**Surgical navigation robot: arm cart and console cart**

**Who needs it and why**
- District hospitals that treat bone and joint patients beside a shared CT scanner. The system holds a needle or drill guide on a line planned from the scan.
- Staff roll it in and out several times a day, past door frames and in a hurry.

**What it is**
- One cart carries a six-axis arm; a console cart carries a 27-inch touch monitor and keyboard.
- Guide and patient tracking are supplied separately.

**Targets**
- Payload 3 kg at the flange. With the tool pointing down, reach 300 mm beyond the arm cart's front edge.
- Joint speed 180°/s. Return to a taught position within 0.1 mm.
- Each cart at most 700 mm wide when made ready to move.
- Both carts together 200 kg. One person rolls either on a level floor with 100 N or less.
- No tipping under a push at 1.5 m from any side: 220 N on the arm cart with its loaded arm in any pose, 150 N on the console.
- One foot action parks a cart.

**Safety and environment**
- IEC 60601-1; IP20; wiped with disinfectant between patients, so no loose cables on the arm.
- A stop button on each cart. If power fails, the arm holds still, and staff can free the patient without power or tools.

**Must fit**
- Tool flange ISO 9409-1-50-4-M6, with 24 V for the guide.
- Monitor mount VESA 100.
- 230 V mains, 800 W for the system.

**Business**
- 80 systems a year. A premium product: safety and service life come before cost, but special tooling must pay at this volume.
- We machine, fabricate and assemble in house. Regional suppliers cast, mould, form plastics, coat and build electronics; drive components come from specialist makers.

The designer's answer:

**What a loaded arm and a shove ask for**

Two load cases set the sizes. The first is the arm stretched level with 3 kg at the flange. The second is the push: 220 N at 1.5 m is 330 N m on the arm cart, and 150 N is 225 N m on the console.

For reach, I set 256 mm between shoulder and elbow, 246 mm to the first wrist axis and 121 mm to the last. Stretched out, the tool axis stands 623 mm ahead of the base axis and can point straight down. The cart's front edge is 257 mm from that axis, so 366 mm remain.

**Weight, track or feet**

Without ballast the arm cart weighs about 98 kg. To resist 330 N m, that mass needs a lever of 330 / (98 × 9.81) = 0.34 m to each side. With castors that trail 30 mm and have a 45 mm wheel radius, the cart would be nearly 900 mm wide when they turn out. The limit is 700 mm. Fold-out feet work only once somebody sets them down, and they would stand outside the shell where people walk.

So I keep the castor stems 388 mm apart and add steel low down: six plain plates of 6.4 kg, seven winged ones of 8.3 kg and sixteen side plates of 3.6 kg, 154 kg in all. Loaded, in the worst pose, I estimate 255 kg × 9.81 × 0.139 m = 348 N m. This breaks the mass target, but a cart that tips onto a patient is worse than a heavy one. Between 388 mm and a cart 900 mm wide lies a stance that fits the 700 mm and needs less steel; it has to replace this one, as the check on mass says. The console takes five plain plates, 32 kg.

**Torque at each joint**

With the flange at its farthest, payload alone gives about 3 × 9.81 × 0.67 = 20 N m at the shoulder. With the arm's own weight I estimate 55 N m there, 26 N m at the elbow and 6 N m at the wrist.

Two joint sizes cover all six axes. The large motor gives 0.9 N m; through 100:1 at 70% efficiency that is 63 N m, against 60 N m rated at the shoulder. The small one gives 0.2 × 100 × 0.7 = 14 N m, against 8 N m rated. At 180°/s the motors run at 3,000 rpm and deliver 283 W and 63 W, within their 300 W and 80 W.

A planetary reducer with three arc minutes of backlash would let the tool move 0.00087 × 623 = 0.5 mm. Strain wave gears avoid that backlash. A crossed-roller bearing, 50 × 80 × 13 or 40 × 56 × 8 mm, carries each output. A second encoder reads the output itself.

**Gear, motor and cable on one axis**

Cables outside the arm would snag and collect dirt. Each motor shaft is therefore hollow, with a fixed-to-output cable tube inside. The large tube has a 12.5 mm bore, because the harness goes through with its plugs on, 10.3 mm over the corners. Rubber anchors at both ends make the leads twist along the tube, and slack lies between anchor and plug. Power and signals run from board to board; the last board feeds the 24 V tool socket.

Housings are sand-cast A356: a barrel with a side port suits one core, and 240 a year of each size don't pay for a die. All precise bores are machined from the two ends and at the port. Hubs, spigots, sleeves and caps are turned, so their fits come from few chuckings.

**Joining links without play**

A 70.03 mm spigot enters a 70 mm socket that is warmed to 70 °C; the bore grows by about 70 × 0.000023 × 50 = 0.08 mm. A dowel clocks it, and eight radial M4 screws draw the wall in. Wrist joints use 45 mm and six M3. The upper arm is a turned aluminium tube. The forearm bends and tapers, so it is cast.

**A stiff path to the floor**

The arm stands on a steel post, 80 mm across with a 5 mm wall and 929 mm long. Free at its head, it would tilt by 100 N m × 0.929 m / (210 GPa × 832,000 mm⁴) = 0.5 mrad under the shoulder's peak torque, or 0.3 mm at the tool. A collar bolted to the top plate holds the head sideways and cuts the tilt to about a quarter. Below are a 10 mm steel base plate and four extruded uprights.

**Shells for 160 carts a year**

Injection tools of this size don't pay. The white skin is vacuum-formed ABS, with 3° draft and rounded edges. The brow overhangs the front and could not leave one mould with it, so front, brow and two cheeks are formed apart and bonded, with strips behind the front's two seams. Side panels and doors are laser-cut aluminium sheet, folded.

**Parking and the monitor**

On each cart, one pedal turns two linked hexagon rods. On the arm cart they lock all four castors. On the console the front rod locks both castors, and the rear one drops sprung pins into twelve-notch rings on the 305 mm rear wheels. A pin may need up to π × 305 / 12 = 80 mm of roll to find its notch; only the castors hold the console meanwhile.

The monitor hangs on two links and three friction pivots with dowel stops. The keyboard tray hangs from the same mount and follows the screen. Height and tilt are fixed, which keeps the stand simple but suits a tall and a seated user less well.

**Stopping, and freeing a patient**

Any stop button makes a two-channel relay cut motor power and brake power. Spring-applied brakes then hold 1 N m × 100 = 100 N m at the large joints and 30 N m at the small ones. A thumb on a silicone pad lifts one joint's brake mechanically. The relay also shorts the motor rail through 0.2 ohm, so the arm should sink slowly.

**Bought parts**

Gears, motors, bearings, brakes, encoders, castors, pivots, supplies, monitor and computer are bought. Each cart has its own isolation transformer.

**Order of assembly and service**

Each joint is built on the bench. Cup and circular spline are meshed in plain sight before the motor is lowered onto them. Frames get castors, brake and the central ballast first, then the transformer; the arm cart's side plates follow beside it. Shelves with the other electrics, panels, the shell from the front, the deck and the rear door come after. The arm is joined from base to flange, its harness threaded at each step. Later, a cap with three screws opens to a drive board, and the rear doors reach the supplies.

**Check against the brief**

- Payload: to be tested. I estimate 55 of 60 N m at the shoulder, a thin margin. A load centred far beyond the flange must be lighter.
- Reach: met, 366 mm. When the front castors move forward to save ballast, the cart's front edge may follow by 366 − 300 = 66 mm at most.
- Joint speed: to be tested under load. At full torque the large motors use 283 of their 300 W. The 48 V power limit of 310 W, worked out under mains, just lets the shoulder alone reach full speed: at 60 N m × 3.14 rad/s = 188 W, it draws about 835 × 188 / 515 = 305 W. Shoulder and elbow together, at 100 N m, would draw about 509 W, so they are slowed. This stays open: must 180°/s hold for joints that move at once? If the buyer says yes, the 48 V rail needs an energy store for such peaks.
- Return within 0.1 mm: to be tested.
- Width: met. The arm cart is 484 mm, about 550 mm with castors turned out; its arm, in the pose drawn, reaches 246 + 36 = 282 mm to one side, which makes about 557 mm; the console is 622 mm with its monitor centred. The arm cart has to be measured again, castors turned out, once they stand farther apart.
- Mass: missed. I estimate 375 kg against 200 kg; ballast alone is 186 kg. The arm cart's castors must move apart, sideways within the 700 mm and also front to rear, so that less ballast withstands the 220 N; the saving, and the cost of a larger frame and shell, have to be worked out. The lever can grow to 139 + (700 − 388) / 2 − 30 − 45 = 220 mm at most, so the loaded cart still needs 330 / (9.81 × 0.22) = 153 kg instead of 255. That leaves 375 − 102 = 273 kg at best, so I ask the buyer: what mass above 200 kg is acceptable? The model that follows doesn't have the wider stance, and it can't be released until that is in it and the buyer has answered.
- Rolling force: 0.03 × 252 × 9.81 = 74 N on the arm cart; to be tested.
- Tipping: calculated at 232 N and 162 N, both thin margins on estimated masses; to be tested. The console would not stand 220 N. The arm cart's figure has to be calculated again for the wider stance before any ballast comes out.
- Parking with one foot: met, as one tread turns both rods by 30°. Whether the console's two castors hold it until the pins drop is to be tested.
- IEC 60601-1, IP20 and resistance to disinfectant: to be tested.
- No loose arm cables: met, as the harness runs inside from base to tool socket.
- Stop buttons: met, two on the arm cart and one on the console, but the console's acts through the cable that links the carts. The arm's shoulder covers one of its own cart's buttons from above between about 80° and 120° of base rotation. A hand must not find the only button covered, so a second one, wired in series, stands on the deck's other side. The shoulder covers that one between about −120° and −80°, and so never both.
- Holding without power: met by brake torque, 100 N m against 55 N m at the shoulder and 30 N m against 6 N m at the wrist. Manual release, and how fast the arm sinks, are to be tested.
- Flange with 24 V, and VESA 100: met, with four M6 on a 50 mm circle, a 31.5 mm recess and a 24 V socket, and with four monitor screws 100 mm apart.
- Mains, 230 V: met by both carts' inlets and transformers. 800 W: held by a power limit, and to be tested, as the losses are estimates. All joints at rated torque and full speed deliver 164 N m × 3.14 rad/s = 515 W, and without a limit I estimate 835 W drawn from the 48 V supply for two seconds, before its losses and the console. The console takes 200 W for the computer, 45 W for the monitor and about 50 W lost in backup battery and transformer, 295 W in all. On the arm cart, the transformer loses about 25 W, and the 24 V supply takes 120 / 0.88 = 136 W at most. That leaves 800 − 295 − 25 − 136 = 344 W for the 48 V supply, which gives 344 × 0.9 = 310 W. The arm controller's power limit is set to this, and it slows moves in which several joints pull hard at once.
- 80 a year: the processes need only modest tooling, but that it pays isn't shown; ABS moulds, casting patterns and extrusion dies have to be priced against this number. Cost: not costed; parts and labour have to be added up before release.
- Service life: not shown. The life of gears and bearings under the shoulder's 55 N m has to be calculated, and the harness tested in twisting.

design.py (build123d, millimetres) builds the pieces and their assembly, and ends with product, the parts list, where each made piece names the folder of its shop programs. Part 1 of 5:

FILE: design.py
"""Surgical navigation system: a cart with a six-axis arm, and a console cart with a monitor."""
from collections import defaultdict
from functools import cache, partial
from math import acos, atan2, cos, degrees, hypot, radians, sin, sqrt, tan
from types import SimpleNamespace as Sizes

from build123d import *


# ================================================================ sizes: threads and fits
PITCH = {2: 0.4, 3: 0.5, 4: 0.7, 5: 0.8, 6: 1, 8: 1.25, 10: 1, 12: 1.75, 13: 0.75, 16: 1.5, 18: 1, 22: 1.5}  # M10 and from M13 on, fine threads
CLEARANCE = {2: 2.4, 3: 3.4, 4: 4.5, 5: 5.5, 6: 6.6, 8: 9, 12: 13}
CAP_HEAD = {2: 3.8, 3: 5.5, 4: 7, 5: 8.5, 6: 10, 8: 13}  # ISO 4762
LOCK_NUT = {3: (5.5, 2.4, 4), 4: (7, 3.2, 5), 5: (8, 4.7, 6.2), 8: (13, 6.8, 9.2)}  # ISO 10511: flats, hexagon's height, height
COUNTERBORE = {3: 6, 4: 7.5, 5: 9.5, 8: 14}
SUNK_HEAD = 2.24  # ISO 10642, times the thread
SLIP, BOND, GRIP = 0.04, 0.05, 0.01  # play of a pilot and of a bonded seat, interference of a bearing's or wave generator's seat (k5, N7)
LINK_FIT = 0.02  # play of a gear's pilot, and of a dowel in its second hole
LINK_GRIP = 0.03  # interference of a link's spigot in its socket
LINK_DOWEL_PLAY = 0.06  # of the dowel in the socket's floor, so that the spigot alone centres the link
DOWEL = (4, 10)
RELIEF = 0.2  # a link's shoulder stands back, so that only the spigot's end bears
PINCH = 0.03  # the faces that clamp a crossed-roller bearing are turned to suit the measured stack, and press by this much
RUBBER_GRIP = 0.2  # oversize of a lip seal's case
LEAD = 0.5  # lead-in chamfer

# ================================================================ sizes: arm
BASE_HEIGHT, UPPER_ARM, FOREARM, ELBOW_OFFSET, TOOL_LENGTH = 70, 256, 246, 58, 38
WRIST_SPACER = 15  # between J5 and the port of J6
WRIST_CLOCK = 45  # J4 leans out of the level by this angle about the forearm
GEAR_RATIO = 100  # the circular spline is held, and the cup drives
ARM_AT = (0, -25)

# A joint module lies along z: z = 0 is the gap to the part that it turns, the cap is at +z, the side port points along +x.
# The barrels are as long as gear sets of catalogue size need
# cup: bore, boss, the boss's thickness and the length of a cup-type strain wave set; spline: bore, outside, width. All inside the barrels
LARGE = Sizes(
    name="Large", barrel=94, end=116, port=88, port_z=66, port_x=58, spigot=70, spigot_bore=28, screws=8, screw=4,
    seal=78, ring_bore=72, ring_circle=86, roller=(50, 80, 13), shoulder=62, hub_circle=40, hub_seat=-2, hub_dowel=20,
    gear=20, cup=(16, 31.6, 3, 29), cup_circle=24, cup_screw=(5, 12), spline=(51.2, 70, 7.5), spline_circle=62, spline_screw=16, gear_screws=16,
    bearing="6804", ball=(20, 32, 7), inner_ring=23.8, collar=24, shaft_seal=(32, 4), motor_z=63.5, stator=(43, 70, 24), rotor=(23, 42, 18),
    shaft_end=19, nut=18, shaft_bore=15, tube=14, tube_bore=12.5, tube_seal=(20, 3), rear_bore=88, rear_z=88, rear_circle=78, brake=56, brake_hub=28, slot_floor=37.5, board=82,
    motor="0.9 N m 300 W", brake_torque="1 N m", preload=120, core=2.2, phase=1.8, grams=dict(roller=(120, 150), spline=110, cup=45, wave=90, stator=320, rotor=100, brake=(190, 35)))
SMALL = Sizes(
    name="Small", barrel=70, end=93.5, port=66, port_z=56, port_x=50, spigot=45, spigot_bore=13, screws=6, screw=3,
    seal=52, ring_bore=50, ring_circle=62, roller=(40, 56, 8), shoulder=44, hub_circle=24, hub_seat=-4, hub_dowel=15,
    gear=14, cup=(11, 23, 2.4, 23.5), cup_circle=17, cup_screw=(4, 8), spline=(36.2, 50, 6), spline_circle=44, spline_screw=12, gear_screws=8,
    bearing="6802", ball=(15, 24, 5), inner_ring=17.9, collar=18, shaft_seal=(24, 3), motor_z=50, stator=(30, 50, 16), rotor=(17.5, 29, 10),
    shaft_end=14, nut=13, shaft_bore=10.5, tube=9.5, tube_bore=8.4, tube_seal=(15.9, 3.2), rear_bore=64, rear_z=67, rear_circle=57, brake=42, brake_hub=22, slot_floor=27.5, board=59,
    motor="0.2 N m 80 W", brake_torque="0.3 N m", preload=60, core=1.5, phase=1.3, grams=dict(roller=(30, 35), spline=42, cup=18, wave=35, stator=110, rotor=30, brake=(95, 18)))
JOINT_GAP, FRONT_Z, ROLLER_Z, HUB_Z = 0.5, 6, 7, 9.5  # bearing ring's face, barrel's face, crossed-roller bearing, hub's face
SOCKET_DEPTH, RADIAL_AT, RADIAL_SINK, DOWEL_INSET = 13, 6.5, 0.25, 3.5
SEAL_WIDTH, HUB_SHOULDER, CUP_PILOT, HUB_SCREW, HUB_DOWEL_DEPTH, LINER_WALL = 4, 1.5, 2, 20, 4, 0.5
GEAR_GAP, WAVE_HUB, NUT_THREAD, NUT_WALL, SHAFT_FLAT, SET_SCREW = 1, 2, 4, 4, 0.5, (2, 6)
SLEEVE_PILOT, SPLINE_DOWEL_ANGLES, SCREW_POCKET = 2.5, (90, 270), (5.9, 3.5)
TUBE_GRIP, TUBE_LEAD = 0.03, (0.3, 1.2)  # the cable tube's interference in the hub; its lead-in, deep and long
PORT_BLEND, SLOT_WIDTH, NOTCH_WIDTH, MOTOR_LEAD_ANGLE = 2, 12, 12, 240
REAR_SCREW_ANGLES, PILLAR_ANGLES, PILLAR_CIRCLE = (30, 150, 210, 330), (60, 180, 300), 50
# Heights behind the barrel's end, the same in both modules
FLANGE_TOP, BRAKE_LUG, BRAKE_TOP, LONG_PILLAR, SHORT_PILLAR, CAP_PILLAR, BRACKET_THICK, BOARD_THICK = -21, 2.5, -9, 15, 8, 10, 3, 1.6
BRACKET_Z = FLANGE_TOP + BRAKE_LUG + LONG_PILLAR
BOARD_Z = BRACKET_Z + BRACKET_THICK + SHORT_PILLAR
BOARD_TOP = BOARD_Z + BOARD_THICK
CAP_CEILING, CAP_HEIGHT, CAP_LIP, CAP_EDGE_R, GASKET_GAP, GASKET_THICK = BOARD_TOP + CAP_PILLAR, 22, 3, 6, 2, 3
ENCODER_D, ENCODER_WIDTH, ENCODER_GAP, SCANNER, BUSH_D = 30, 3.5, 0.5, (18, 32, 1), 16
MOTOR_RING_Z, OUTPUT_RING_Z = BRACKET_Z - SCANNER[2] - ENCODER_GAP - ENCODER_WIDTH, BRACKET_Z + BRACKET_THICK + SCANNER[2] + ENCODER_GAP
HEAD_X, HEAD_SIZE, HEAD_SCREW_Y = -18.5, (6, 18, 4.5), 6
# Each brake's hand release points along +y, at a window in the barrel that a sunken silicone pad closes
RELEASE_Z, RELEASE_WINDOW, RELEASE_PAD, RELEASE_SINK = -13, 13, (17, 1), 2
RELEASE_BOSS, RELEASE_PIN, RELEASE_STROKE, RELEASE_KNOB = 8, 5, 1.5, (3, 6)  # the knob is a button screw
# The drive board lies parts down, so that all its plugs face the cap. Places are in the board's own frame.
BOARD_BORE, PEG_D, PEG_BACK, PLUG_PITCH = 13, 1.7, 9.2, 2.5  # the pegs of a Nano-Fit header stand so far behind the point where the leads leave its plug
UPRIGHT_PLUGS = dict(output=(-20.5, 13), shaft=(-20.5, -12))
SIDE_PLUGS = dict(signal_tube=(-11, -11.5, 90), signal_port=(14.5, 3, 270), brake=(7, -15.4, 0), tool=(10, -7.8, 180))  # side-entry headers: x, y and the heading of their leads
UPRIGHT_LEAD, LEVEL_LEAD, SIDE_REACH = 8, 2.5, 4.5  # height of the leads over the board, from a mated plug; how far from a side-entry header's middle they leave its plug
SIGNAL_LEAD, HARNESS_BEND = 2.6, 8
ANCHOR_SEAT, ANCHOR_WEB, ANCHOR_LIP, ANCHOR_WELL, ANCHOR_GRIP, ANCHOR_SQUEEZE = 15, 2.4, 1, 10, 0.6, 0.2  # the harness anchor is so much over its seats, and its holes so much under their leads
ANCHOR_HEIGHT = ANCHOR_WEB + BOARD_THICK + ANCHOR_LIP
# Level plugs: x and y where the leads leave the mated plug, their heading, and their number
LARGE.plugs = dict(power_tube=(0, -13, 90, 2), power_port=(31.5, -10.5, 270, 2), motor=(-16, 30.5, 180, 3))
SMALL.plugs = dict(power_tube=(0, -9, 90, 2), power_port=(24, -10, 270, 2), motor=(-10.5, 24.2, 180, 3))
BOARD_NOTCHES = dict(port=(-33, 9), motor=(126, 7), output=(155, 4), shaft=(206, 4))  # angle and width, where leads come round the edge

FOOT_D, FOOT_THICK, FOOT_CIRCLE, FOOT_PILOT, FOOT_SCALLOP, FLARE_D, NECK_D, NECK_Z, BASE_BORE = 132, 9, 110, 92, 16, 120, 90, 54, 54
UPPER_WAIST, UPPER_BORE, LINK_BAND = 74, 56, 5
UPPER_TUBE = UPPER_ARM - 2 * LARGE.port_x
BEND_R = 46
FOREARM_FACE = FOREARM - SMALL.port_x
FOREARM_SHOULDER = FOREARM_FACE - RELIEF
# The forearm's outer and inner radius: through the bend by angle, then along the tube by distance from the elbow
FOREARM_BEND = ((0, 44, 27), (22.5, 43, 31), (45, 41, 34), (67.5, 38.5, 33), (90, 36, 31))
FOREARM_TUBE = ((BEND_R, 36, 31), (72, 32, 27), (98, 29, 24), (124, 27.5, 22), (148, 28, 19.5), (172, 30, 17), (FOREARM_SHOULDER, 33, 14))
TOOL_D, TOOL_CIRCLE, TOOL_RECESS, TOOL_SOCKET_D = 63, 50, (31.5, 6), 10  # ISO 9409-1-50-4-M6
TOOL_BORE, TOOL_COVER, TOOL_SCREW = 9, 3, 35
TOOL_SOCKET_Z, TOOL_SOCKET_SEAT, TOOL_SOCKET_THREAD, TOOL_SOCKET_LENGTH, TOOL_WAY = -10, (14, 1), 10, 14, 6  # on the flange's side

# ================================================================ sizes: carts
# Each cart has its own frame: origin on the floor, front toward -y.
HALF_WIDTH, SKIRT, BROW, SHELL_TOP = 242, 114, 1016, 1070
WALL, DRAFT, EDGE_R, TRIM_PLAY = 4, 3, 9, 0.2  # formed ABS
RECESS = 24  # the dark side panel lies this far behind the white cheek
PANEL_X = HALF_WIDTH - RECESS
FRONT_BOW_R, FRONT_CORNER_R, BROW_BOW_R, BROW_CORNER_R = 1800, 80, 720, 46
COVE = ((100, 0, 80, 0), (40, 8, 71, 15), (-20, 32, 44, 28))  # the front blends into the brow: how far under it, how far forward, corner radius, slope
STRIP_LENGTH, STRIP_WIDTH, STRIP_THICK, STRIP_PLAY = 470, 11, 5, 0.3
SOFFIT_THICK, SOFFIT_REAR, BROW_STAY, BROW_TONGUE = 4, -122, (90, 40), (110, 22)  # stays and tongue: x, and how far behind the brow's front
SEAM_LAP, SEAM_LENGTH, FRONT_BLOCK, FRONT_BLOCK_SCREW = 12, 860, (110, 14, 40, 24), 40  # the block's width, sole, height and upstand
TRIM_THICK, TRIM_INSET, TRIM_WIDTH, DECK_THICK, DECK_INSET = 3, 11, 24, 8, 14
DECK, DECK_EAVES = SHELL_TOP + TRIM_THICK + DECK_THICK, 7  # the deck reaches over the door, so that spills drip clear of it
# Frame, shelves, rear and all inside the carts
CASTOR_HEIGHT, CASTOR_WHEEL, CASTOR_WIDTH, CASTOR_TRAIL, BASE_THICK, TOP_THICK, DECK_STANDOFF = 122, 90, 56, 30, 10, 8, 20
CASTOR_X, CASTOR_STEM, CASTOR_FLANGE, CASTOR_SCREWS, CASTOR_CAM = 194, (28, 53), (32, 20, 6), ((-23, -12), (-23, 12)), (16, 18)
# Central brake: hexagon rods through the castors' cams, two levers and a tie rod under the base plate, and a pedal in the open bay at the rear
ROD_Z, ROD_FLATS, ROD_PLAY, ROD_HALF, ROD_SET_SCREW, BRAKE_SWING = 157, 11, 0.2, 210, (4, 8), 30
LEVER_THICK, LEVER_HUB, LEVER_LENGTH, LEVER_WIDTH, LEVER_X, TIE_THICK, TIE_PIN = 8, 28, 50, 16, -104, 4, (8, 5, 6, 8)  # the pin's shoulder and thread, each across and long
PEDAL_LENGTH, PEDAL_RAISED, PEDAL_BAR, TOE_ROOM = 95, 25, (20, 120), 32
PEDAL_HEEL, LEVER_OVERRUN = (18, 31), 2  # each pedal arm lands on the base plate so far behind the rod, before the levers reach their slots' ends
ROD_BLOCK, ROD_BLOCK_BOLT, ROD_BUSH, BUSH_PLAY = (20, 40, 40), 14, (16, 20, 20, 2), 0.2  # the bush's outside and length, its flange's outside and thickness
ROD_BLOCK_X = PEDAL_BAR[1] / 2 + LEVER_THICK + ROD_BUSH[3] + BUSH_PLAY + ROD_BLOCK[0] / 2
LOCK_RING, LOCK_NOTCHES, LOCK_NOTCH, LOCK_RING_SCREWS = (40, 60, 72), 12, 9.2, (34, 34)  # the ring's bore, root and outside
PAWL_THICK, PAWL_BOSS, PAWL_PIN, PAWL_STROKE, PAWL_THREAD, PAWL_BODY, PAWL_COLLAR = 20, (26, 18), 8, 8, 16, 28, (11, 3)
FLOOR = CASTOR_HEIGHT + BASE_THICK
CEILING = DECK - DECK_THICK - DECK_STANDOFF - TOP_THICK
BROW_STAY_LENGTH = CEILING - BROW - SOFFIT_THICK
PLATE_HALF, UPRIGHT, UPRIGHT_X, UPRIGHT_Y = 214, 30, 170, (-100, 150)
REAR = UPRIGHT_Y[1] + UPRIGHT / 2
UPRIGHTS = [(s * UPRIGHT_X, y) for y in UPRIGHT_Y for s in (-1, 1)]
SHEET, SHEET_BEND, FLANGE, FLANGE_HOLE = 2, 2, 26, 16
PANEL_SCREW_Y, PANEL_FLANGE_Y, PANEL_TOP_FRONT = (-50, 110), (-105, 150), -110
BOSS_D, BOSSES = 30, ((-40, 640), (90, 960))
SHELVES, SHELF_NOTCH, SHELF_REAR, POST_GAP = (496, 741), 135, 130, 6
PANEL_Z, DOOR_Z, PANEL_SCREWS, DOOR_SCREWS, DOOR_HALF = (134, 348), 351, (200, 333), (383, 640, 1020), 214
FAN, FAN_THICK, FAN_HOLES, FANS = 120, 25, 105, (433, 950)
SOCKET_Z, SOCKET_D, INLET_X, INLET_SIZE, INLET_SCREW, SOCKETS_X = 316, 18, -115, (28, 48), 20, (88, 114, 140)
DOOR_BUTTON = (110, 990)  # the arm cart's brake release, the console's power button
STANDOFFS = ((-140, 0), (140, 0), (-110, 130), (110, 130))
HANDLE, HANDLE_SCREW_X, EAR = (25, 16, 6), 192, 44
POST_D, POST_WALL, POST_FOOT, POST_BOLT, PAD_THICK, PAD_PILOT, PAD_PLAY, POST_HOLE = 80, 5, 120, 47, 20, 3, 6, (16, 940)
PAD_SLIP, PAD_TAPE = 0.2, 4.5  # play of the arm's foot on its pilot; the foam that closes the gap to the deck
BEZEL = (FOOT_D + 2, 200, 2)  # the bright ring on the deck round the arm's foot
POST_COLLAR, POST_COLLAR_BOLT, POST_SPIGOT, WELD_PLAY = 150, 58, 4, 0.2
# The ballast lets the arm cart stand 220 N and the console 150 N at 1.5 m from any side, with the castors trailing inward and the loaded arm or the monitor in its worst pose (IEC 60601-1, 9.4.2.3)
BALLAST, BALLAST_Y, BALLAST_THICK, BALLAST_BOLT_X, BALLAST_R = 300, (-120, 160), 12, 120, 10
# The arm cart's upper plates have a wing on each side, between the uprights and over the earth lugs. On each wing a stack of side plates stands beside the transformer, on two threaded rods
WING_X, WING_Y, DRIVER_ROOM = 212, (-82, 98), 12
SIDE_PLATES, SIDE_BALLAST_THICK, SIDE_BALLAST_X, BOLT_WELL = 8, 20, 76, 28
BALLAST_ROD, BALLAST_ROD_DEPTH, BALLAST_ROD_X, BALLAST_ROD_Y = (8, 190), 11, 170, (-52, 68)
WASHER = (8.4, 24, 2)  # DIN 9021 M8
TRANSFORMER, TRANSFORMER_Y, TRANSFORMER_FOOT, TRANSFORMER_BOLTS = (100, 104, 150), 82, (146, 3), (124, 70)
REAR_BAY, SIDE_BAY = Sizes(at=(0, 80), holes=(220, 60)), Sizes(at=(100, -40), holes=(40, 80))
EARTH_LUGS, PANEL_STUD, DOOR_STUD, LUG_TAIL, LUG_THICK, STUD = [(-172, y) for y in (100, 60, 20)], (-70, SOCKET_Z), (-110, 393), 11, 1, (5, 12)
EARTH_RUN_Z, EARTH_PITCH = 150, 6  # the earth leads run back under the ballast's wing, and rise side by side behind it
STOP_THREAD, STOP_SHANK = 22, 16
WHEEL_D, WHEEL_Y, WHEEL_X, WHEEL_WIDTH, DISC_D, DISC_Z, DISC_HEIGHT, DISC_WALL, DISC_TAPE = 305, 245, 260, 38, 280, 34, 16, 2.7, (6, 1)
DISC_BEVEL = (18, 25, 1.5)  # its width and angle, and the crown of the face inside it
WHEEL_BEARING, WHEEL_BEARING_Z, AXLE_COLLAR, AXLE_THREAD, AXLE_RELIEF, AXLE_FLATS = (20, 42, 12), (1, 20), 26, (16, 26), (13, 6), (22, 12)
PAWL_X = WHEEL_X + WHEEL_BEARING_Z[0] - (LEVER_THICK + PAWL_THICK) / 2
AXLE_BLOCK, AXLE_BLOCK_Y, AXLE_BLOCK_BOLT, ROD_BEARING = (40, 100, 40), 227, 20, 12.9
MONITOR, MONITOR_AT, MONITOR_BACK, VESA = (616, 20, 380), (4, -80, 1427), (420, 15, 280), 100  # 27 inch, VESA 100
SCREEN, SCREEN_UP = (597, 336), 6
TRAY, TRAY_Y, TRAY_GAP, TRAY_RECESS, TRAY_RECESS_Y = (440, 204, 25), -108, 5, (390, 130, 20), -15  # the keyboard's tray hangs just over the deck
KEYBOARD, KEYBOARD_SCREWS, KEY_PITCH, KEYS, KEY_HEIGHT, TOUCHPAD, KEYBOARD_WAY = (386, 126, 17), (340, 90), 19, (15, 6), 1.5, (70, 60), 14
MOUNT_THICK, MOUNT_X, MOUNT_TOP, COLUMN_CAP = 8, (-85, 130), 1500, 4
MOUNT_Y = MONITOR_AT[1] + MONITOR[1] + MONITOR_BACK[1] + MOUNT_THICK
COLUMN, COLUMN_PORT, COLUMN_SCREWS, COLUMN_WAY = (50, 25), 17, (1300, 1480), 16
COLUMN_AT = (102, MOUNT_Y + COLUMN[1] / 2)
STAND_POST_D, STAND_POST_AT, STAND_POST_SCREW, LINK_Z, LINK_THICK = 64, (0, 38), 30, 1232, 20
LINK_ELBOW, LINK_END = (-265, 65), (MONITOR_AT[0], -6)
HEAD_HEIGHT, HEAD_SCREWS, HEAD_RELIEF, HEAD_KEY_WAY = 50, [(x, z) for z in (10, 42) for x in (-20, 0, 20)], (26, 2), 10  # 100 N at the screen's top put 300 N on each screw of a row
PIVOT_D, PIVOT_GAP, PIVOT_STUD, PIVOT_GRIP = 32, 1, (12, 15), 0.04
PIVOT_RANGES, STOP_R, STOP_GROOVE = ((-10, 45), (-30, 0), (-10, 40)), 24, (10, 4.5)  # a dowel beside each pivot runs in a groove, whose ends are the stops
STOP_DOWEL, STOP_DOWEL_DEPTH = (8, 20), 15
LEADS_AT, LEADS_HOLE = (-14, 90), (30, 13)  # the monitor's leads come up behind the post, where the tray can't reach; the hole passes a C13 plug
CLIP, CLIP_SCREW, POST_CLIP_Z, MOUNT_CLIP_Z = (12, 1.5, 10), 14, 1170, 1420  # bore, wall and width of the clips that hold the leads' loop up, clear of tray and links

# front: (z, y) of the front's middle; seam: y of the cheek's joint at skirt and brow; cheek: (y, z, radius) from the top rear corner to the sill's end
# panel: y of the side panel's lower front, lower rear and upper rear corner; rods: y of the brake's rods; castors: side, rod and swivel; ballast: plain plates, wide plates, and the length of their bolts
ARM_CART = Sizes(
    name="Arm cart", place=Location(),
    front=((SKIRT, -220), (300, -209), (500, -198), (700, -189), (860, -185), (BROW, -184)), seam=(-106, -82), brow_front=-282, strip_z=468,
    cheek=((254, SHELL_TOP, 28), (246, 985, 150), (-84, 200, 34), (300, 194, 12), (302, SKIRT, 12)), grip=None,
    panel=(-110, 298, 244), deck_front=DECK_INSET, handle_y=234, base_rear=247, stops=((-165, -55), (165, -55)), sill_boss=(262, 155),
    rods=(-172, 215), castors=[(-1, 0, 50), (1, 0, 60), (-1, 1, -20), (1, 1, -20)], ballast=(6, 7, 180))
CONSOLE = Sizes(
    name="Console", place=Location((-885, -1310, 0), (0, 0, 99)),
    front=((SKIRT, -330), (300, -299), (500, -265), (700, -230), (860, -204), (BROW, -190)), seam=(-212, -72), brow_front=-298, strip_z=494,
    cheek=((308, SHELL_TOP, 32), (-192, 180, 28), (180, 178, 12), (180, SKIRT, 12)), grip=((256, 1048, 13), (162, 1048, 18), (198, 940, 10)),
    panel=(-200, 292, 282), deck_front=46, handle_y=259, base_rear=280, stops=((-150, 72),), sill_boss=(10, 150),
    rods=(-245, 194), castors=[(-1, 0, 125), (1, 0, 75)], ballast=(5, 0, 80))
CARTS = {cart.name: cart for cart in (ARM_CART, CONSOLE)}


# ================================================================ sketches and holes
UP, DOWN = Vector(0, 0, 1), Vector(0, 0, -1)


def polar(r, angle, z=0.0):
    return Vector(r * cos(radians(angle)), r * sin(radians(angle)), z)


def spaced(count, first=0.0):
    return [first + k * 360 / count for k in range(count)]


def grid(size, at=(0, 0)):
    return [(at[0] + i * size[0] / 2, at[1] + j * size[1] / 2) for i in (-1, 1) for j in (-1, 1)]


def between(table, at):
    """The value at a place in a table of (place, value), straight between its rows and beyond its ends."""
    (a, u), (b, v) = next((pair for pair in zip(table, table[1:]) if at <= pair[1][0]), table[-2:])
    return u + (v - u) * (at - a) / (b - a)


def upward(face):
    return face if face.normal_at().Z > 0 else -face


def rounded(corners):
    """A face through corners (x, y), or (x, y, size): a radius if positive, a chamfer if negative."""
    edges, ends = [], []
    for before, corner, after in zip(corners[-1:] + corners[:-1], corners, corners[1:] + corners[:1]):
        at, size = Vector(*corner[:2]), corner[2] if len(corner) > 2 else 0
        u, v = ((Vector(*other[:2]) - at).normalized() for other in (before, after))
        half = radians(u.get_angle(v)) / 2
        reach = size / tan(half) if size > 0 else -size
        ends.append((at + u * reach, at + (u + v).normalized() * (size / sin(half) - size) if size > 0 else None, at + v * reach))
    for (start, middle, end), following in zip(ends, ends[1:] + ends[:1]):
        if (end - start).length > 1e-6:
            edges.append(Edge.make_line(start, end) if middle is None else Edge.make_three_point_arc(start, middle, end))
        if (following[0] - end).length > 1e-6:
            edges.append(Edge.make_line(end, following[0]))
    return upward(Face(Wire(edges)))


def turned(section):
    """Revolves a half section, drawn as (radius, z), about the z axis."""
    return revolve(Plane.XZ * section, Axis.Z)


def ring_section(bore, outside, z0, z1, edge=0.0):
    return rounded([(bore / 2, z0), (outside / 2, z0, -edge), (outside / 2, z1, -edge), (bore / 2, z1)])


def hole(at, along, d, depth, kind="through", sink=None, cone=None, unreamed=1):
    """kind: through, blind, reamed (blind), tapped (blind) or tapped through. sink: a counterbore (d, depth); cone: a countersink's diameter."""
    core = d - PITCH[d] if "tapped" in kind else d - 0.2 if kind == "reamed" else d
    drilled = depth + 1.6 * PITCH[d] if kind == "tapped" else depth + unreamed if kind == "reamed" else depth
    return Sizes(at=Vector(at), along=Vector(along), d=d, depth=depth, kind=kind, sink=sink, cone=cone, core=core, drilled=drilled)


def drill(holes):
    """Takes the holes out of the part that is being built."""
    tools = []
    for h in holes:
        r, point = h.d / 2, h.core / 2 / tan(radians(59))
        mouth = [(h.sink[0] / 2, 0), (h.sink[0] / 2, h.sink[1]), (r, h.sink[1])] if h.sink else [(h.cone / 2, 0), (r, h.cone / 2 - r)] if h.cone else [(r, 0)]
        foot = [(0, h.depth)] if "through" in h.kind else [(0, h.depth + point)] if h.kind == "blind" else [(h.core / 2, h.depth), (h.core / 2, h.drilled), (0, h.drilled + point)]
        section = Plane.XZ * rounded([(0, 0), *mouth, (r, h.depth), *foot])
        tools.append(Plane(h.at, z_dir=h.along) * Solid.revolve(section, 360, Axis.Z))
    add(tools, mode=Mode.SUBTRACT)


def plate(face, thickness, holes=()):
    with BuildPart() as part:
        extrude(face, thickness, dir=UP)
        if holes:
            drill(holes)
    return part.part


def lathed(section, holes=()):
    with BuildPart() as part:
        turned(section)
        if holes:
            drill(holes)
    return part.part


def ring(bore, outside, z0, z1, edge=0.0):
    return lathed(ring_section(bore, outside, z0, z1, edge))


def mirrored(shape):
    with BuildPart() as part:
        add(shape)
        mirror(about=Plane.YZ, mode=Mode.REPLACE)
    return part.part


# ================================================================ standard parts
def make_screw(standard, d, length):
    head, tip = {"ISO4762": [(0, d), (CAP_HEAD[d] / 2, d, -d / 10), (CAP_HEAD[d] / 2, 0), (d / 2, 0)],
                 "ISO7380": [(0, 0.55 * d), (0.45 * d, 0.55 * d), (0.82 * d, 0.26 * d), (0.9 * d, 0.08 * d), (0.9 * d, 0), (d / 2, 0)],
                 "ISO10642": [(0, 0), (SUNK_HEAD * d / 2, 0), (d / 2, -(SUNK_HEAD - 1) * d / 2)]}[standard], [(d / 2, -length, -d / 10), (0, -length)]
    with BuildPart() as part:
        turned(rounded(head + tip))
        with BuildSketch(Plane.XY.offset(head[0][1])):
            RegularPolygon(d * (0.4 if standard == "ISO4762" else 0.31), 6, major_radius=False)
        extrude(amount=-0.4 * d, mode=Mode.SUBTRACT)
    return part.part


def make_lock_nut(d):
    flats, body, height = LOCK_NUT[d]
    with BuildPart() as part:
        with BuildSketch():
            RegularPolygon(flats / 2, 6, major_radius=False)
        extrude(amount=body)
        turned(rounded([(0, body), (0.47 * flats, body), (0.4 * flats, height), (0, height)]))
        drill([hole((0, 0, 0), UP, d, height)])
    return part.part


def make_set_screw(d, length):
    with BuildPart() as part:
        turned(ring_section(0, d, -length, 0, 0.15 * d))
        with BuildSketch():
            RegularPolygon(0.23 * d, 6, major_radius=False)
        extrude(amount=-0.6 * d, mode=Mode.SUBTRACT)
    return part.part


def make_threaded_rod(d, length):
    return ring(0, d, -length, 0, PITCH[d] / 2)


def make_dowel(d, length):
    return lathed(ring_section(0, d, 0, length, 0.3))


def make_standoff(d, flats, length, stud):
    """Hexagon standoff on z = 0, its stud pointing down."""
    with BuildPart() as part:
        with BuildSketch():
            RegularPolygon(flats / 2, 6, major_radius=False, rotation=30)
        extrude(amount=length)
        turned(ring_section(0, d, -stud, 0))
        drill([hole((0, 0, length), DOWN, d, standoff_thread(length))])
    return part.part


def standoff_thread(length):
    return min(length - 1, 10)


def raceway(size, r, play):
    """The balls are drawn as a rib on the inner ring, which runs in the outer ring's groove"""
    middle, half = size[2] / 2, size[2] / 5 + play
    return [(r, 0), (r, middle - half), (r + 0.7, middle - half), (r + 0.7, middle + half), (r, middle + half), (r, size[2])]


def make_bearing_inner(size, inner_ring):
    return lathed(rounded([(size[0] / 2, 0, -0.3), *raceway(size, inner_ring / 2, 0), (size[0] / 2, size[2], -0.3)]))


def make_bearing_outer(size, inner_ring):
    return lathed(rounded([(size[1] / 2, 0, -0.3), *raceway(size, inner_ring / 2 + 0.2, 0.03), (size[1] / 2, size[2], -0.3)]))


# ================================================================ arm: the joint between two parts
# A spigot bottoms in a tight socket, which is warmed to take it. A dowel in two reamed holes clocks it, and countersunk screws draw the socket's wall onto it from all round.
# The socket's face is z = 0, and it opens toward +z
def port_plane(m):
    return Plane((m.port_x, 0, m.port_z), x_dir=(0, 1, 0), z_dir=(1, 0, 0))


def radial_angles(m):
    return spaced(m.screws, 180 / m.screws)


def gear_angles(m):
    return spaced(m.gear_screws, 180 / m.gear_screws)


def placed(plane, holes):
    return [Sizes(**{**vars(h), "at": plane.from_local_coords(h.at), "along": plane.from_local_coords(h.along) - plane.origin}) for h in holes]


def spigot_r(m):
    return (m.spigot + LINK_GRIP) / 2


def dowel_at(m):
    return Vector(m.spigot / 2 - DOWEL_INSET, 0, -SOCKET_DEPTH)


def socket_screw_holes(m, outside):
    return [hole(polar(outside / 2, a, -RADIAL_AT), -polar(1, a), CLEARANCE[m.screw], (outside - m.spigot) / 2 + 1, cone=SUNK_HEAD * m.screw + 2 * RADIAL_SINK) for a in radial_angles(m)]


def socket_dowel_hole(m):
    return [hole(dowel_at(m), DOWN, DOWEL[0] + LINK_DOWEL_PLAY, DOWEL[1] / 2 + 0.5, "reamed")]


def socket_section(m):
    return rounded([(0, -SOCKET_DEPTH), (m.spigot / 2, -SOCKET_DEPTH), (m.spigot / 2, -LEAD), (m.spigot / 2 + LEAD, 0), (0, 0)])


def spigot_screw_holes(m, bore=None):
    depth, kind = ((m.spigot - bore) / 2 + 0.5, "tapped through") if bore else (2.25 * m.screw, "tapped")
    return [hole(polar(spigot_r(m), a, -RADIAL_AT), -polar(1, a), m.screw, depth, kind) for a in radial_angles(m)]


def spigot_dowel_hole(m):
    return [hole(dowel_at(m), UP, DOWEL[0], DOWEL[1] / 2, "reamed")]


# ================================================================ arm: joint modules, made pieces
def cup_z(m):
    """The hub's rear face, on which the cup's boss is screwed."""
    return ROLLER_Z + m.roller[2] + HUB_SHOULDER


def spline_z(m):
    """The cup's mouth, the circular spline and the wave generator's bearing lie in one plane, and mesh over their whole width."""
    mouth = cup_z(m) + m.cup[3]
    return mouth - m.spline[2], mouth


def shaft_seal_z(m):
    """Its back, on the lip that also stops the front motor bearing."""
    return spline_z(m)[1] + GEAR_GAP + m.shaft_seal[1]


def front_bearing_z(m):
    return m.motor_z - m.ball[2]


def housing_body(m, stock=0.0):
    """The barrel and its side port, with stock on their end faces."""
    with BuildPart(mode=Mode.PRIVATE) as part:
        turned(ring_section(0, m.barrel, FRONT_Z - stock, m.end + stock))
        with BuildSketch(port_plane(m).offset(stock)):
            Circle(m.port / 2)
        extrude(amount=-m.port_x - stock)
        fillet(part.edges().filter_by(lambda e: e.geom_type not in (GeomType.LINE, GeomType.CIRCLE)), PORT_BLEND)
    return part.part


def housing_bores(m):
    """(diameter, z of the floor): from the front, and from the rear. The circular spline is centred by its ground outside."""
    low, high = spline_z(m)
    front = [(m.roller[1], low + SLEEVE_PILOT + LEAD), (m.spline[1], high), (m.spline[0] + 2, high + GEAR_GAP), (m.shaft_seal[0], shaft_seal_z(m))]
    rear = [(m.rear_bore, m.rear_z), (m.stator[1], m.motor_z), (m.ball[1], front_bearing_z(m)), (round(m.inner_ring + 1), shaft_seal_z(m))]
    return front, rear


def housing_mouths(m):
    """The bores that have a lead-in, as (diameter, z of the mouth): from the front, and from the rear."""
    front, rear = housing_bores(m)
    mouths = lambda bores, z: [(d, top) for (d, _), top in zip(bores, [z] + [floor for _, floor in bores])]
    bearing, spline, _, seal = mouths(front, FRONT_Z)
    return [bearing, spline, seal], mouths(rear, m.end)[:3]


def housing_room(m):
    led = sum(housing_mouths(m), [])
    steps = lambda bores, z: [p for (d, floor), top in zip(bores, [z] + [b[1] for b in bores])
                              for p in (*([(d / 2 + LEAD, top), (d / 2, top + (LEAD if floor > top else -LEAD))] if (d, top) in led else [(d / 2, top)]), (d / 2, floor))]
    front, rear = housing_bores(m)
    return rounded([(0, FRONT_Z), *steps(front, FRONT_Z), *steps(rear, m.end)[::-1], (0, m.end)])


def housing_front_holes(m):
    return [hole(polar(m.ring_circle / 2, a, FRONT_Z), UP, 3, 6.5, "tapped") for a in spaced(m.screws)]


def spline_dowels(m):
    return [polar(m.spline_circle / 2, a, spline_z(m)[1]) for a in SPLINE_DOWEL_ANGLES]


def partition_holes(m):
    """Room for the heads of the circular spline's screws, and the seats of the two dowels that take its torque."""
    return ([hole(polar(m.spline_circle / 2, a, spline_z(m)[1]), UP, *SCREW_POCKET, "blind") for a in gear_angles(m)]
            + [hole(p, UP, DOWEL[0], DOWEL[1] / 2, "reamed", unreamed=0.3) for p in spline_dowels(m)])


def release_plane(m):
    """On the floor of the release pad's recess; z points out of the barrel."""
    return Plane((0, m.barrel / 2 - RELEASE_SINK, m.end + RELEASE_Z), x_dir=(1, 0, 0), z_dir=(0, 1, 0))


def release_window(m):
    return placed(release_plane(m), [hole((0, 0, RELEASE_SINK), DOWN, RELEASE_WINDOW, (m.barrel - m.rear_bore) / 2 + 1, sink=(RELEASE_PAD[0], RELEASE_SINK))])


def housing_rear_holes(m):
    return [hole(polar(m.rear_circle / 2, a, m.rear_z), DOWN, 3, 7.5, "tapped") for a in REAR_SCREW_ANGLES]


def cable_slot(m):
    """On the port's plane: the way of the harness from the socket into the barrel's rear."""
    low, high = -8, m.spigot / 2 - 3
    with BuildSketch(mode=Mode.PRIVATE) as slot:
        with Locations((0, (low + high) / 2)):
            SlotOverall(high - low, SLOT_WIDTH, rotation=90)
    return slot.face()


def make_housing(m):
    port = port_plane(m)
    with BuildPart() as part:
        add(housing_body(m))
        revolve(Plane.XZ * housing_room(m), Axis.Z, mode=Mode.SUBTRACT)
        add(port * Solid.revolve(Plane.XZ * socket_section(m), 360, Axis.Z), mode=Mode.SUBTRACT)
        extrude(port * cable_slot(m), m.port_x - m.slot_floor, dir=(-1, 0, 0), mode=Mode.SUBTRACT)
        drill(housing_front_holes(m) + partition_holes(m) + housing_rear_holes(m) + release_window(m) + placed(port, socket_screw_holes(m, m.port) + socket_dowel_hole(m)))
    return part.part


def sleeve_flange(m):
    return m.spline_screw - m.spline[2] + LEAD


def gear_sleeve_section(m):
    """Carries the circular spline in mesh with the cup, so that the wave generator enters a finished gear. One bore of the housing guides it and the crossed-roller bearing."""
    front, low, outside, clear, bore, pilot = ROLLER_Z + m.roller[2], spline_z(m)[0], (m.roller[1] - SLIP) / 2, m.ring_bore / 2, m.spline[0] / 2 + 1, m.spline[1] / 2
    return rounded([(clear, front), (outside, front, -0.3), (outside, low + SLEEVE_PILOT, -LEAD), (pilot, low + SLEEVE_PILOT, -0.3), (pilot, low), (bore, low),
                    (bore, low - sleeve_flange(m)), (clear, low - sleeve_flange(m))])


def gear_sleeve_holes(m):
    return [hole(polar(m.spline_circle / 2, a, spline_z(m)[0]), DOWN, 3, sleeve_flange(m), "tapped through") for a in gear_angles(m)]


def make_gear_sleeve(m):
    return lathed(gear_sleeve_section(m), gear_sleeve_holes(m))


def bearing_ring_section(m):
    """Clamps the crossed-roller bearing's outer ring, the gear sleeve and the circular spline against the partition, and holds the output seal."""
    pilot, floor = (m.roller[1] - SLIP) / 2, JOINT_GAP + SEAL_WIDTH
    return rounded([(m.seal / 2, JOINT_GAP, -0.3), (m.barrel / 2, JOINT_GAP, -0.3), (m.barrel / 2, FRONT_Z), (pilot, FRONT_Z), (pilot, ROLLER_Z + PINCH, -0.3),
                    (m.ring_bore / 2, ROLLER_Z + PINCH), (m.ring_bore / 2, floor), (m.seal / 2, floor)])


RING_SINK = 3.2


def bearing_ring_holes(m):
    return [hole(polar(m.ring_circle / 2, a, JOINT_GAP), UP, CLEARANCE[3], FRONT_Z - JOINT_GAP, sink=(COUNTERBORE[3], RING_SINK)) for a in spaced(m.screws)]


def make_bearing_ring(m):
    return lathed(bearing_ring_section(m), bearing_ring_holes(m))


def output_neck(m, bore):
    """What spigot and tool flange share: the seal's land, the shoulder on the bearing's inner ring, and the pilot in it."""
    pilot, land = (m.roller[0] - SLIP) / 2, spigot_r(m)
    return [(land, ROLLER_Z - 1, -min(LEAD + LINK_GRIP / 2, land - m.shoulder / 2)), (m.shoulder / 2, ROLLER_Z - 1), (m.shoulder / 2, ROLLER_Z + PINCH), (pilot, ROLLER_Z + PINCH), (pilot, HUB_Z, -LEAD), (bore / 2, HUB_Z, -LEAD)]


def anchor_seat(m, end):
    """In a spigot's end; the harness pulls its anchor against the shoulder."""
    floor, way = end + ANCHOR_HEIGHT + RELIEF, BOARD_BORE / 2
    web = [(m.spigot_bore / 2, floor + ANCHOR_WEB), (way, floor + ANCHOR_WEB, -LEAD)] if m.spigot_bore > BOARD_BORE else []
    return [*web, (way, floor), (ANCHOR_SEAT / 2, floor), (ANCHOR_SEAT / 2, end, -LEAD)]


def spigot_section(m):
    return rounded([*anchor_seat(m, -SOCKET_DEPTH), (spigot_r(m), -SOCKET_DEPTH, -LEAD), *output_neck(m, m.spigot_bore)])


def hub_screw_holes(m, face, seat=None):
    return [hole(polar(m.hub_circle / 2, a, face), UP, CLEARANCE[m.screw], HUB_Z - face, sink=(COUNTERBORE[m.screw], (seat or m.hub_seat) - face)) for a in spaced(m.screws)]


def hub_dowel_at(m):
    """A dowel between the screws takes the torque from hub to spigot, and clocks the link to the encoder."""
    return polar(m.hub_dowel, radial_angles(m)[0], HUB_Z)


def neck_dowel_hole(m):
    return [hole(hub_dowel_at(m), DOWN, DOWEL[0] + LINK_FIT, DOWEL[1] - HUB_DOWEL_DEPTH + 0.5, "reamed")]


def make_spigot(m):
    return lathed(spigot_section(m), hub_screw_holes(m, -SOCKET_DEPTH) + spigot_dowel_hole(m) + neck_dowel_hole(m) + spigot_screw_holes(m))


def long_spigot_section():
    """J5's output: a collar sets J6 further out."""
    end, spigot, collar = -WRIST_SPACER - SOCKET_DEPTH, spigot_r(SMALL), SMALL.port / 2
    return rounded([*anchor_seat(SMALL, end), (spigot, end, -LEAD), (spigot, RELIEF - WRIST_SPACER), (collar, RELIEF - WRIST_SPACER, -0.3), (collar, 0, -0.3), (spigot, 0), *output_neck(SMALL, SMALL.spigot_bore)])


SPACER_END = Plane.XY.offset(-WRIST_SPACER)


def long_spigot_holes():
    return hub_screw_holes(SMALL, -WRIST_SPACER - SOCKET_DEPTH) + placed(SPACER_END, spigot_dowel_hole(SMALL))


def make_long_spigot():
    return lathed(long_spigot_section(), long_spigot_holes() + neck_dowel_hole(SMALL) + placed(SPACER_END, spigot_screw_holes(SMALL)))


TUBE_Z = HUB_Z + 2


def hub_section(m):
    """Carries the crossed-roller bearing and the cable tube; its pilot centres the cup by the ground bore of its boss."""
    seat, back, face, pilot = (m.roller[0] + GRIP) / 2, ROLLER_Z + m.roller[2], cup_z(m), (m.cup[0] - LINK_FIT) / 2
    way, tube = m.tube_bore / 2, (m.tube - TUBE_GRIP) / 2
    return rounded([(way, HUB_Z, -LEAD), (seat, HUB_Z, -LEAD), (seat, back), (m.shoulder / 2, back), (m.shoulder / 2, face, -0.3),
                    (pilot, face), (pilot, face + CUP_PILOT), (tube, face + CUP_PILOT, -0.3), (tube, TUBE_Z), (way, TUBE_Z)])


def hub_front_holes(m):
    return ([hole(polar(m.hub_circle / 2, a, HUB_Z), UP, m.screw, cup_z(m) - HUB_Z, "tapped through") for a in spaced(m.screws)]
            + [hole(hub_dowel_at(m), UP, DOWEL[0], HUB_DOWEL_DEPTH, "reamed")])


def hub_rear_holes(m):
    return [hole(polar(m.cup_circle / 2, a, cup_z(m)), DOWN, m.cup_screw[0], cup_z(m) - HUB_Z, "tapped through") for a in radial_angles(m)]


def make_hub(m):
    return lathed(hub_section(m), hub_front_holes(m) + hub_rear_holes(m))


def tube_top(m):
    return m.end + OUTPUT_RING_Z + ENCODER_WIDTH


def cable_tube_section(m, outside=None):
    """outside: of the raw tube, before it is ground."""
    (deep, long), r = TUBE_LEAD, (outside or m.tube) / 2
    tip = m.tube / 2 - deep
    lead = (r - tip) * long / deep
    return rounded([(m.tube_bore / 2, TUBE_Z), (tip, TUBE_Z), (r, TUBE_Z + lead), (r, tube_top(m) - lead), (tip, tube_top(m)), (m.tube_bore / 2, tube_top(m))])


def make_cable_tube(m):
    """Hardened to 50 HRC and ground, for the hub, the seal's lip, the bush and the encoder ring. Its bore passes the finished harness with its plugs: 10.3 over the corners in the large joints, 8 in the small ones."""
    return lathed(cable_tube_section(m))


def wave_z(m):
    return spline_z(m)[0] - WAVE_HUB, spline_z(m)[1]


def rear_bearing_z(m):
    return m.end + FLANGE_TOP - 2.5 - m.ball[2]


def rotor_z(m):
    return m.motor_z + (m.stator[2] - m.rotor[2]) / 2


def shaft_flats(m):
    """The ends that drive the wave generator, and the brake and encoder."""
    return (spline_z(m)[0] - LEAD, spline_z(m)[1] + LEAD), (m.end + FLANGE_TOP + 0.5, m.end + MOTOR_RING_Z + ENCODER_WIDTH)


def shaft_tip(m):
    return wave_z(m)[0] - NUT_THREAD


def shaft_section(m, stock=0.0):
    """stock: left on the journals and the wave generator's seat, which are ground in one holding."""
    (z0, z1), (z2, z3) = shaft_flats(m)
    end, journal, seat, collar, bore = (m.shaft_end - BOND) / 2, (m.ball[0] + GRIP) / 2 + stock, (m.rotor[0] - BOND) / 2, m.rotor[0] / 2 + 1.5, m.shaft_bore / 2
    cam = (m.shaft_end + GRIP) / 2 + stock
    return rounded([(bore, shaft_tip(m)), (m.nut / 2, shaft_tip(m), -LEAD), (m.nut / 2, z0), (cam, z0 + LEAD), (cam, z1), (journal, z1, -0.3),
                    (journal, m.motor_z), (seat, m.motor_z), (seat, m.motor_z + 1), (collar, m.motor_z + 1),
                    (collar, rotor_z(m)), (seat, rotor_z(m)), (seat, rear_bearing_z(m), -0.3), (journal, rear_bearing_z(m)), (journal, z2, -0.3), (end, z2), (end, z3, -0.3), (bore, z3)])

def make_motor_shaft(m):
    with BuildPart() as part:
        turned(shaft_section(m))
        for z0, z1 in shaft_flats(m):
            with Locations((m.shaft_end / 2 - SHAFT_FLAT, 0, z0)):
                Box(5, m.shaft_end, z1 - z0, align=(Align.MIN, Align.CENTER, Align.MIN), mode=Mode.SUBTRACT)
    return part.part


def shaft_collar_section(m, stock=0.0):
    """stock: left all over for grinding."""
    bore, outside, front, back = m.ball[0] / 2 - stock, m.collar / 2 + stock, wave_z(m)[1] - stock, front_bearing_z(m) + stock
    edge = -0.3 - 2 * stock
    return rounded([(bore, front), (outside, front, edge), (outside, back, edge), (bore, back)])


def make_shaft_collar(m):
    """Hardened and ground: the wave generator's square shoulder, clamped against the front bearing's inner ring, and the shaft seal's land."""
    return lathed(shaft_collar_section(m))


def tube_seal_z(m):
    return shaft_tip(m) - 0.5


def shaft_nut_section(m):
    """Clamps the wave generator, and carries the seal that keeps the gear's grease out of the shaft's bore and so from the brake."""
    seat, core, floor = m.tube_seal[0] / 2, (m.nut - PITCH[m.nut]) / 2, tube_seal_z(m)
    front, back = floor - m.tube_seal[1], wave_z(m)[0]
    return rounded([(seat, front, -0.3), (seat + NUT_WALL, front, -0.3), (seat + NUT_WALL, back, -0.3), (core, back), (core, floor), (seat, floor)])


def shaft_nut_holes(m):
    """The thread, and two holes for a pin spanner."""
    front = tube_seal_z(m) - m.tube_seal[1]
    return ([hole((0, 0, wave_z(m)[0]), DOWN, m.nut, wave_z(m)[0] - tube_seal_z(m), "tapped through")]
            + [hole(polar((m.tube_seal[0] + NUT_WALL) / 2, a, front), UP, 2, 3, "blind") for a in spaced(2)])


def make_shaft_nut(m):
    return lathed(shaft_nut_section(m), shaft_nut_holes(m))


def rear_flange_section(m):
    top, low, rim, seat = m.end + FLANGE_TOP, rear_bearing_z(m), (m.rear_bore - SLIP) / 2, m.ball[1] / 2
    return rounded([(seat, low, -0.3), (seat + 2.5, low), (seat + 2.5, m.rear_z), (rim, m.rear_z, -LEAD), (rim, top, -LEAD), (seat - 2.5, top), (seat - 2.5, top - 1.5), (seat, top - 1.5)])


def rear_flange_holes(m):
    top = m.end + FLANGE_TOP
    return ([hole(polar(m.rear_circle / 2, a, top), DOWN, CLEARANCE[3], top - m.rear_z) for a in REAR_SCREW_ANGLES]
            + [hole(polar(PILLAR_CIRCLE / 2, a, top), DOWN, 3, top - m.rear_z, "tapped through") for a in PILLAR_ANGLES])


def rear_flange_notches(m):
    """(angle, radius of the round end's centre) of the notches for the harness and the motor's lead."""
    return (0, m.slot_floor + 2), (MOTOR_LEAD_ANGLE, m.stator[1] / 2 + 1.5)


def make_rear_flange(m):
    with BuildPart() as part:
        turned(rear_flange_section(m))
        drill(rear_flange_holes(m))
        with BuildSketch(Plane.XY.offset(m.rear_z)):
            for angle, r in rear_flange_notches(m):
                with Locations(polar(r + 10, angle)):
                    SlotCenterToCenter(20, NOTCH_WIDTH, rotation=angle)
        extrude(amount=m.end - m.rear_z, mode=Mode.SUBTRACT)
    return part.part


def bracket_face():
    """Three arms on the pillars; the one toward -x is wider, and takes the screws of both scanners."""
    with BuildSketch(mode=Mode.PRIVATE) as face:
        Circle(SCANNER[1] / 2)
        for angle in PILLAR_ANGLES:
            with Locations(polar(PILLAR_CIRCLE / 4, angle)):
                SlotCenterToCenter(PILLAR_CIRCLE / 2, 9, rotation=angle)
        with Locations((HEAD_X + 5, 0)):
            RectangleRounded(18, HEAD_SIZE[1] + 1.5, 2)
    return face.face()


def bracket_holes():
    top = BRACKET_THICK
    return ([hole((0, 0, top), DOWN, BUSH_D, top)] + [hole(polar(PILLAR_CIRCLE / 2, a, top), DOWN, CLEARANCE[3], top) for a in PILLAR_ANGLES]
            + [hole((HEAD_X, s * HEAD_SCREW_Y, top), DOWN, CLEARANCE[2], top) for s in (-1, 1)])


def make_encoder_bracket():
    return plate(bracket_face(), BRACKET_THICK, bracket_holes())


def board_pegs(m):
    """Holes for the plastic pegs of the small board's level headers."""
    return [Vector(x, y) - polar(PEG_BACK, way) + polar(s * PLUG_PITCH * (leads - 1) / 2, way + 90) for x, y, way, leads in m.plugs.values() for s in (-1, 1) if m is SMALL]


def board_face(m):
    with BuildSketch(mode=Mode.PRIVATE) as face:
        Circle(m.board / 2)
        for angle, width in BOARD_NOTCHES.values():
            with Locations(polar(m.board / 2, angle)):
                Circle(width / 2, mode=Mode.SUBTRACT)
        Circle(BOARD_BORE / 2, mode=Mode.SUBTRACT)
    return face.face()


def make_drive_board(m):
    holes = [(3.2, polar(PILLAR_CIRCLE / 2, a)) for a in PILLAR_ANGLES] + [(PEG_D, p) for p in board_pegs(m)]
    return plate(board_face(m), BOARD_THICK, [hole(p, UP, d, BOARD_THICK) for d, p in holes])


def cap_section(m):
    lip, bore = m.rear_bore / 2 - 0.1, m.rear_bore / 2 - 1.75
    return rounded([(0, CAP_CEILING), (bore, CAP_CEILING), (bore, -CAP_LIP), (lip, -CAP_LIP, -LEAD), (lip, GASKET_GAP), (m.barrel / 2, GASKET_GAP),
                    (m.barrel / 2, CAP_HEIGHT, CAP_EDGE_R), (0, CAP_HEIGHT)])


def cap_holes():
    return [hole(polar(PILLAR_CIRCLE / 2, a, CAP_HEIGHT), DOWN, CLEARANCE[3], CAP_HEIGHT - CAP_CEILING, cone=SUNK_HEAD * 3) for a in PILLAR_ANGLES]


def make_cap(m):
    return lathed(cap_section(m), cap_holes())


def make_gasket(m):
    return ring(m.rear_bore, m.barrel, 0, GASKET_THICK)


def make_release_pad():
    return ring(0, RELEASE_PAD[0] - RUBBER_GRIP, 0, RELEASE_PAD[1])


def harness(m):
    """The two 48 V cores and the signal lead between them: diameter, colour, offset from the middle."""
    apart = (m.core + SIGNAL_LEAD) / 2
    return (m.core, "red", apart), (SIGNAL_LEAD, "green", 0), (m.core, "black", -apart)


def in_anchor(m, side, z=0.0):
    """Where a lead passes an anchor: the cores stand back from the signal lead."""
    return Vector(side, -m.core if side else 0, z)


def make_harness_anchor(m):
    """One at each end of a twisting length grips each lead in a hole of its own. It is cut open to its holes and put round the leads; the board's bore or the spigot's seat then squeezes it shut."""
    rim, neck, top = (ANCHOR_SEAT + ANCHOR_GRIP) / 2, (BOARD_BORE + ANCHOR_GRIP) / 2, BOARD_THICK + ANCHOR_LIP
    section = rounded([(0, -ANCHOR_WEB), (rim, -ANCHOR_WEB, 0.5), (rim, 0), (neck, 0), (neck, BOARD_THICK), (neck + LEAD, BOARD_THICK), (neck + LEAD, top - LEAD), (neck, top), (ANCHOR_WELL / 2, top, 0.5), (ANCHOR_WELL / 2, 0, 0.5), (0, 0)])
    return lathed(section, [hole(in_anchor(m, side), DOWN, d - ANCHOR_SQUEEZE, ANCHOR_WEB) for d, _, side in harness(m)])


# ================================================================ arm: joint modules, bought parts
def d_bored(m, section, holes=()):
    """A hub that fits the motor shaft's end with its flat."""
    with BuildPart() as part:
        turned(section)
        with BuildSketch():
            Circle(m.shaft_end / 2)
            split(bisect_by=Plane.YZ.offset(m.shaft_end / 2 - SHAFT_FLAT + BOND), keep=Keep.BOTTOM)
        extrude(amount=2 * m.end, both=True, mode=Mode.SUBTRACT)
        if holes:
            drill(holes)
    return part.part


def make_roller_inner(m):
    """The rollers are left off"""
    bore, middle, top = m.roller[0] / 2, sum(m.roller[:2]) / 4 - 0.1, ROLLER_Z + m.roller[2]
    return lathed(rounded([(bore, ROLLER_Z, -0.3), (middle, ROLLER_Z), (middle, top), (bore, top, -0.3)]))


def make_roller_outer(m):
    return ring(sum(m.roller[:2]) / 2 + 0.2, m.roller[1], ROLLER_Z, ROLLER_Z + m.roller[2], LEAD)


def make_lip_seal(bore, seat, width):
    outside = seat + RUBBER_GRIP
    return lathed(rounded([(bore / 2 + 0.8, 0), (outside / 2, 0, -0.3), (outside / 2, width, -0.3), (outside / 2 - 1.2, width), (outside / 2 - 1.2, 1.4), (bore / 2 + 1.2, 1.4),
                           (bore / 2 + 1, width - 0.5), (bore / 2, width - 0.5), (bore / 2, width - 1.5)]))


def make_circular_spline(m):
    z0, z1 = spline_z(m)
    return lathed(ring_section(m.spline[0], m.spline[1] - LINK_FIT, z0, z1, 0.3),
                  [hole(polar(m.spline_circle / 2, a, z1), DOWN, CLEARANCE[3], z1 - z0) for a in gear_angles(m)] + [hole(p, DOWN, DOWEL[0] + LINK_FIT, z1 - z0) for p in spline_dowels(m)])


def make_flexspline(m):
    """Catalogue cup (CSG-2A): its diaphragm runs free from the boss to the tube, 6.5 wide in size 14 and 9.7 in size 20. The teeth are left off and the wall is drawn thick"""
    (bore, boss, thick, length), out, face = m.cup, m.spline[0] / 2 - 0.1, cup_z(m)
    web = face + (thick - 0.5) / 2
    section = rounded([(bore / 2, face, -0.3), (boss / 2, face), (boss / 2, web), (out, web, 1.2), (out, face + length), (out - 0.7, face + length), (out - 0.7, web + 0.5, 0.6),
                       (boss / 2, web + 0.5), (boss / 2, face + thick), (bore / 2, face + thick)])
    return lathed(section, [hole(polar(m.cup_circle / 2, a, face), UP, CLEARANCE[m.cup_screw[0]], thick) for a in radial_angles(m)])


def make_wave_generator(m):
    (front, back), cam, hub = wave_z(m), m.spline[0] / 2 - 0.9, m.shaft_end / 2 + 3
    return d_bored(m, rounded([(0, front), (hub, front), (hub, front + WAVE_HUB), (cam, front + WAVE_HUB, -LEAD), (cam, back, -LEAD), (0, back)]))


def make_stator(m):
    return ring(m.stator[0], m.stator[1] - BOND, m.motor_z, m.motor_z + m.stator[2], LEAD)


def make_rotor(m):
    return ring(*m.rotor[:2], rotor_z(m), rotor_z(m) + m.rotor[2])


def make_wave_washer(m):
    """Outweighs the wave generator's thrust at peak torque (100 N large, 40 N small). Flat, at its fitted height, half of its free one"""
    return ring(m.ball[1] - 5, m.ball[1] - 0.3, 0, 1)


RELEASE_TIP, RELEASE_LENGTH, RELEASE_COLLAR = -0.55 * RELEASE_KNOB[0] - 0.1, 8, (6, 1)  # under the pad


def plunger_section(d, length, collar, stroke=0.0, play=0.0):
    """A sprung pin with its tip at z = 0 and a collar at its foot; with stroke and play, the room that it runs in."""
    pin, wide, low = (d + play) / 2, (collar[0] + play) / 2, -length - stroke
    return rounded([(0, 0), (pin, 0, 0 if play else -LEAD), (pin, collar[1] - length), (wide, collar[1] - length), (wide, low), (0, low)])


def make_release_plunger():
    """Its wedge lifts the armature by 0.2 against the brake's springs, which push it out again: 30 N at the large brake, 12 N at the small one. The wedge is left off"""
    return lathed(plunger_section(RELEASE_PIN, RELEASE_LENGTH, RELEASE_COLLAR), [hole((0, 0, 0), DOWN, RELEASE_KNOB[0], RELEASE_KNOB[1] + 1)])


def make_brake(m):
    """Coil, armature and pressure plate, with three lugs and the guide of the hand release; the disc runs in the slot."""
    tip = release_plane(m).offset(RELEASE_TIP)
    low, top, bore = m.end + FLANGE_TOP, m.end + BRAKE_TOP, m.brake_hub / 2 + 0.5
    with BuildPart() as part:
        turned(rounded([(bore, low), (m.brake / 2, low), (m.brake / 2, top, -LEAD), (bore, top), (bore, low + 5), (m.brake / 2 - 4, low + 5), (m.brake / 2 - 4, low + 3), (bore, low + 3)]))
        with BuildSketch(Plane.XY.offset(low)):
            for angle in PILLAR_ANGLES:
                with Locations(polar(PILLAR_CIRCLE / 2 - 2.5, angle)):
                    SlotCenterToCenter(5, 7.5, rotation=angle)
        extrude(amount=BRAKE_LUG)
        with BuildSketch(tip.offset(-RELEASE_STROKE - LEAD)):
            RectangleRounded(RELEASE_BOSS + 2, RELEASE_BOSS, 1)
        extrude(amount=m.brake / 2 - 3 - tip.origin.Y + RELEASE_STROKE + LEAD)
        add(tip * Solid.revolve(Plane.XZ * plunger_section(RELEASE_PIN, RELEASE_LENGTH, RELEASE_COLLAR, RELEASE_STROKE, SLIP), 360, Axis.Z), mode=Mode.SUBTRACT)
        drill([hole(polar(PILLAR_CIRCLE / 2, a, top), DOWN, CLEARANCE[3], top - low, sink=(9, top - low - BRAKE_LUG)) for a in PILLAR_ANGLES])
    return part.part


def make_brake_disc(m):
    """The hub lies between the shaft's shoulder and the encoder ring, and the disc floats on it; drawn as one"""
    low, hub, disc = m.end + FLANGE_TOP, m.brake_hub / 2, PILLAR_CIRCLE / 2 - 5 if m.brake > PILLAR_CIRCLE else m.brake / 2 - 4.5
    return d_bored(m, rounded([(0, low + 0.5), (hub, low + 0.5), (hub, low + 3.2), (disc, low + 3.2), (disc, low + 4.8), (hub, low + 4.8), (hub, m.end + MOTOR_RING_Z), (0, m.end + MOTOR_RING_Z)]))


def ring_thread(m, z, shaft):
    """For the set screw of an encoder ring at z, on a shaft of that radius."""
    return hole((ENCODER_D / 2, 0, m.end + z + ENCODER_WIDTH / 2), (-1, 0, 0), SET_SCREW[0], ENCODER_D / 2 - shaft + 0.3)
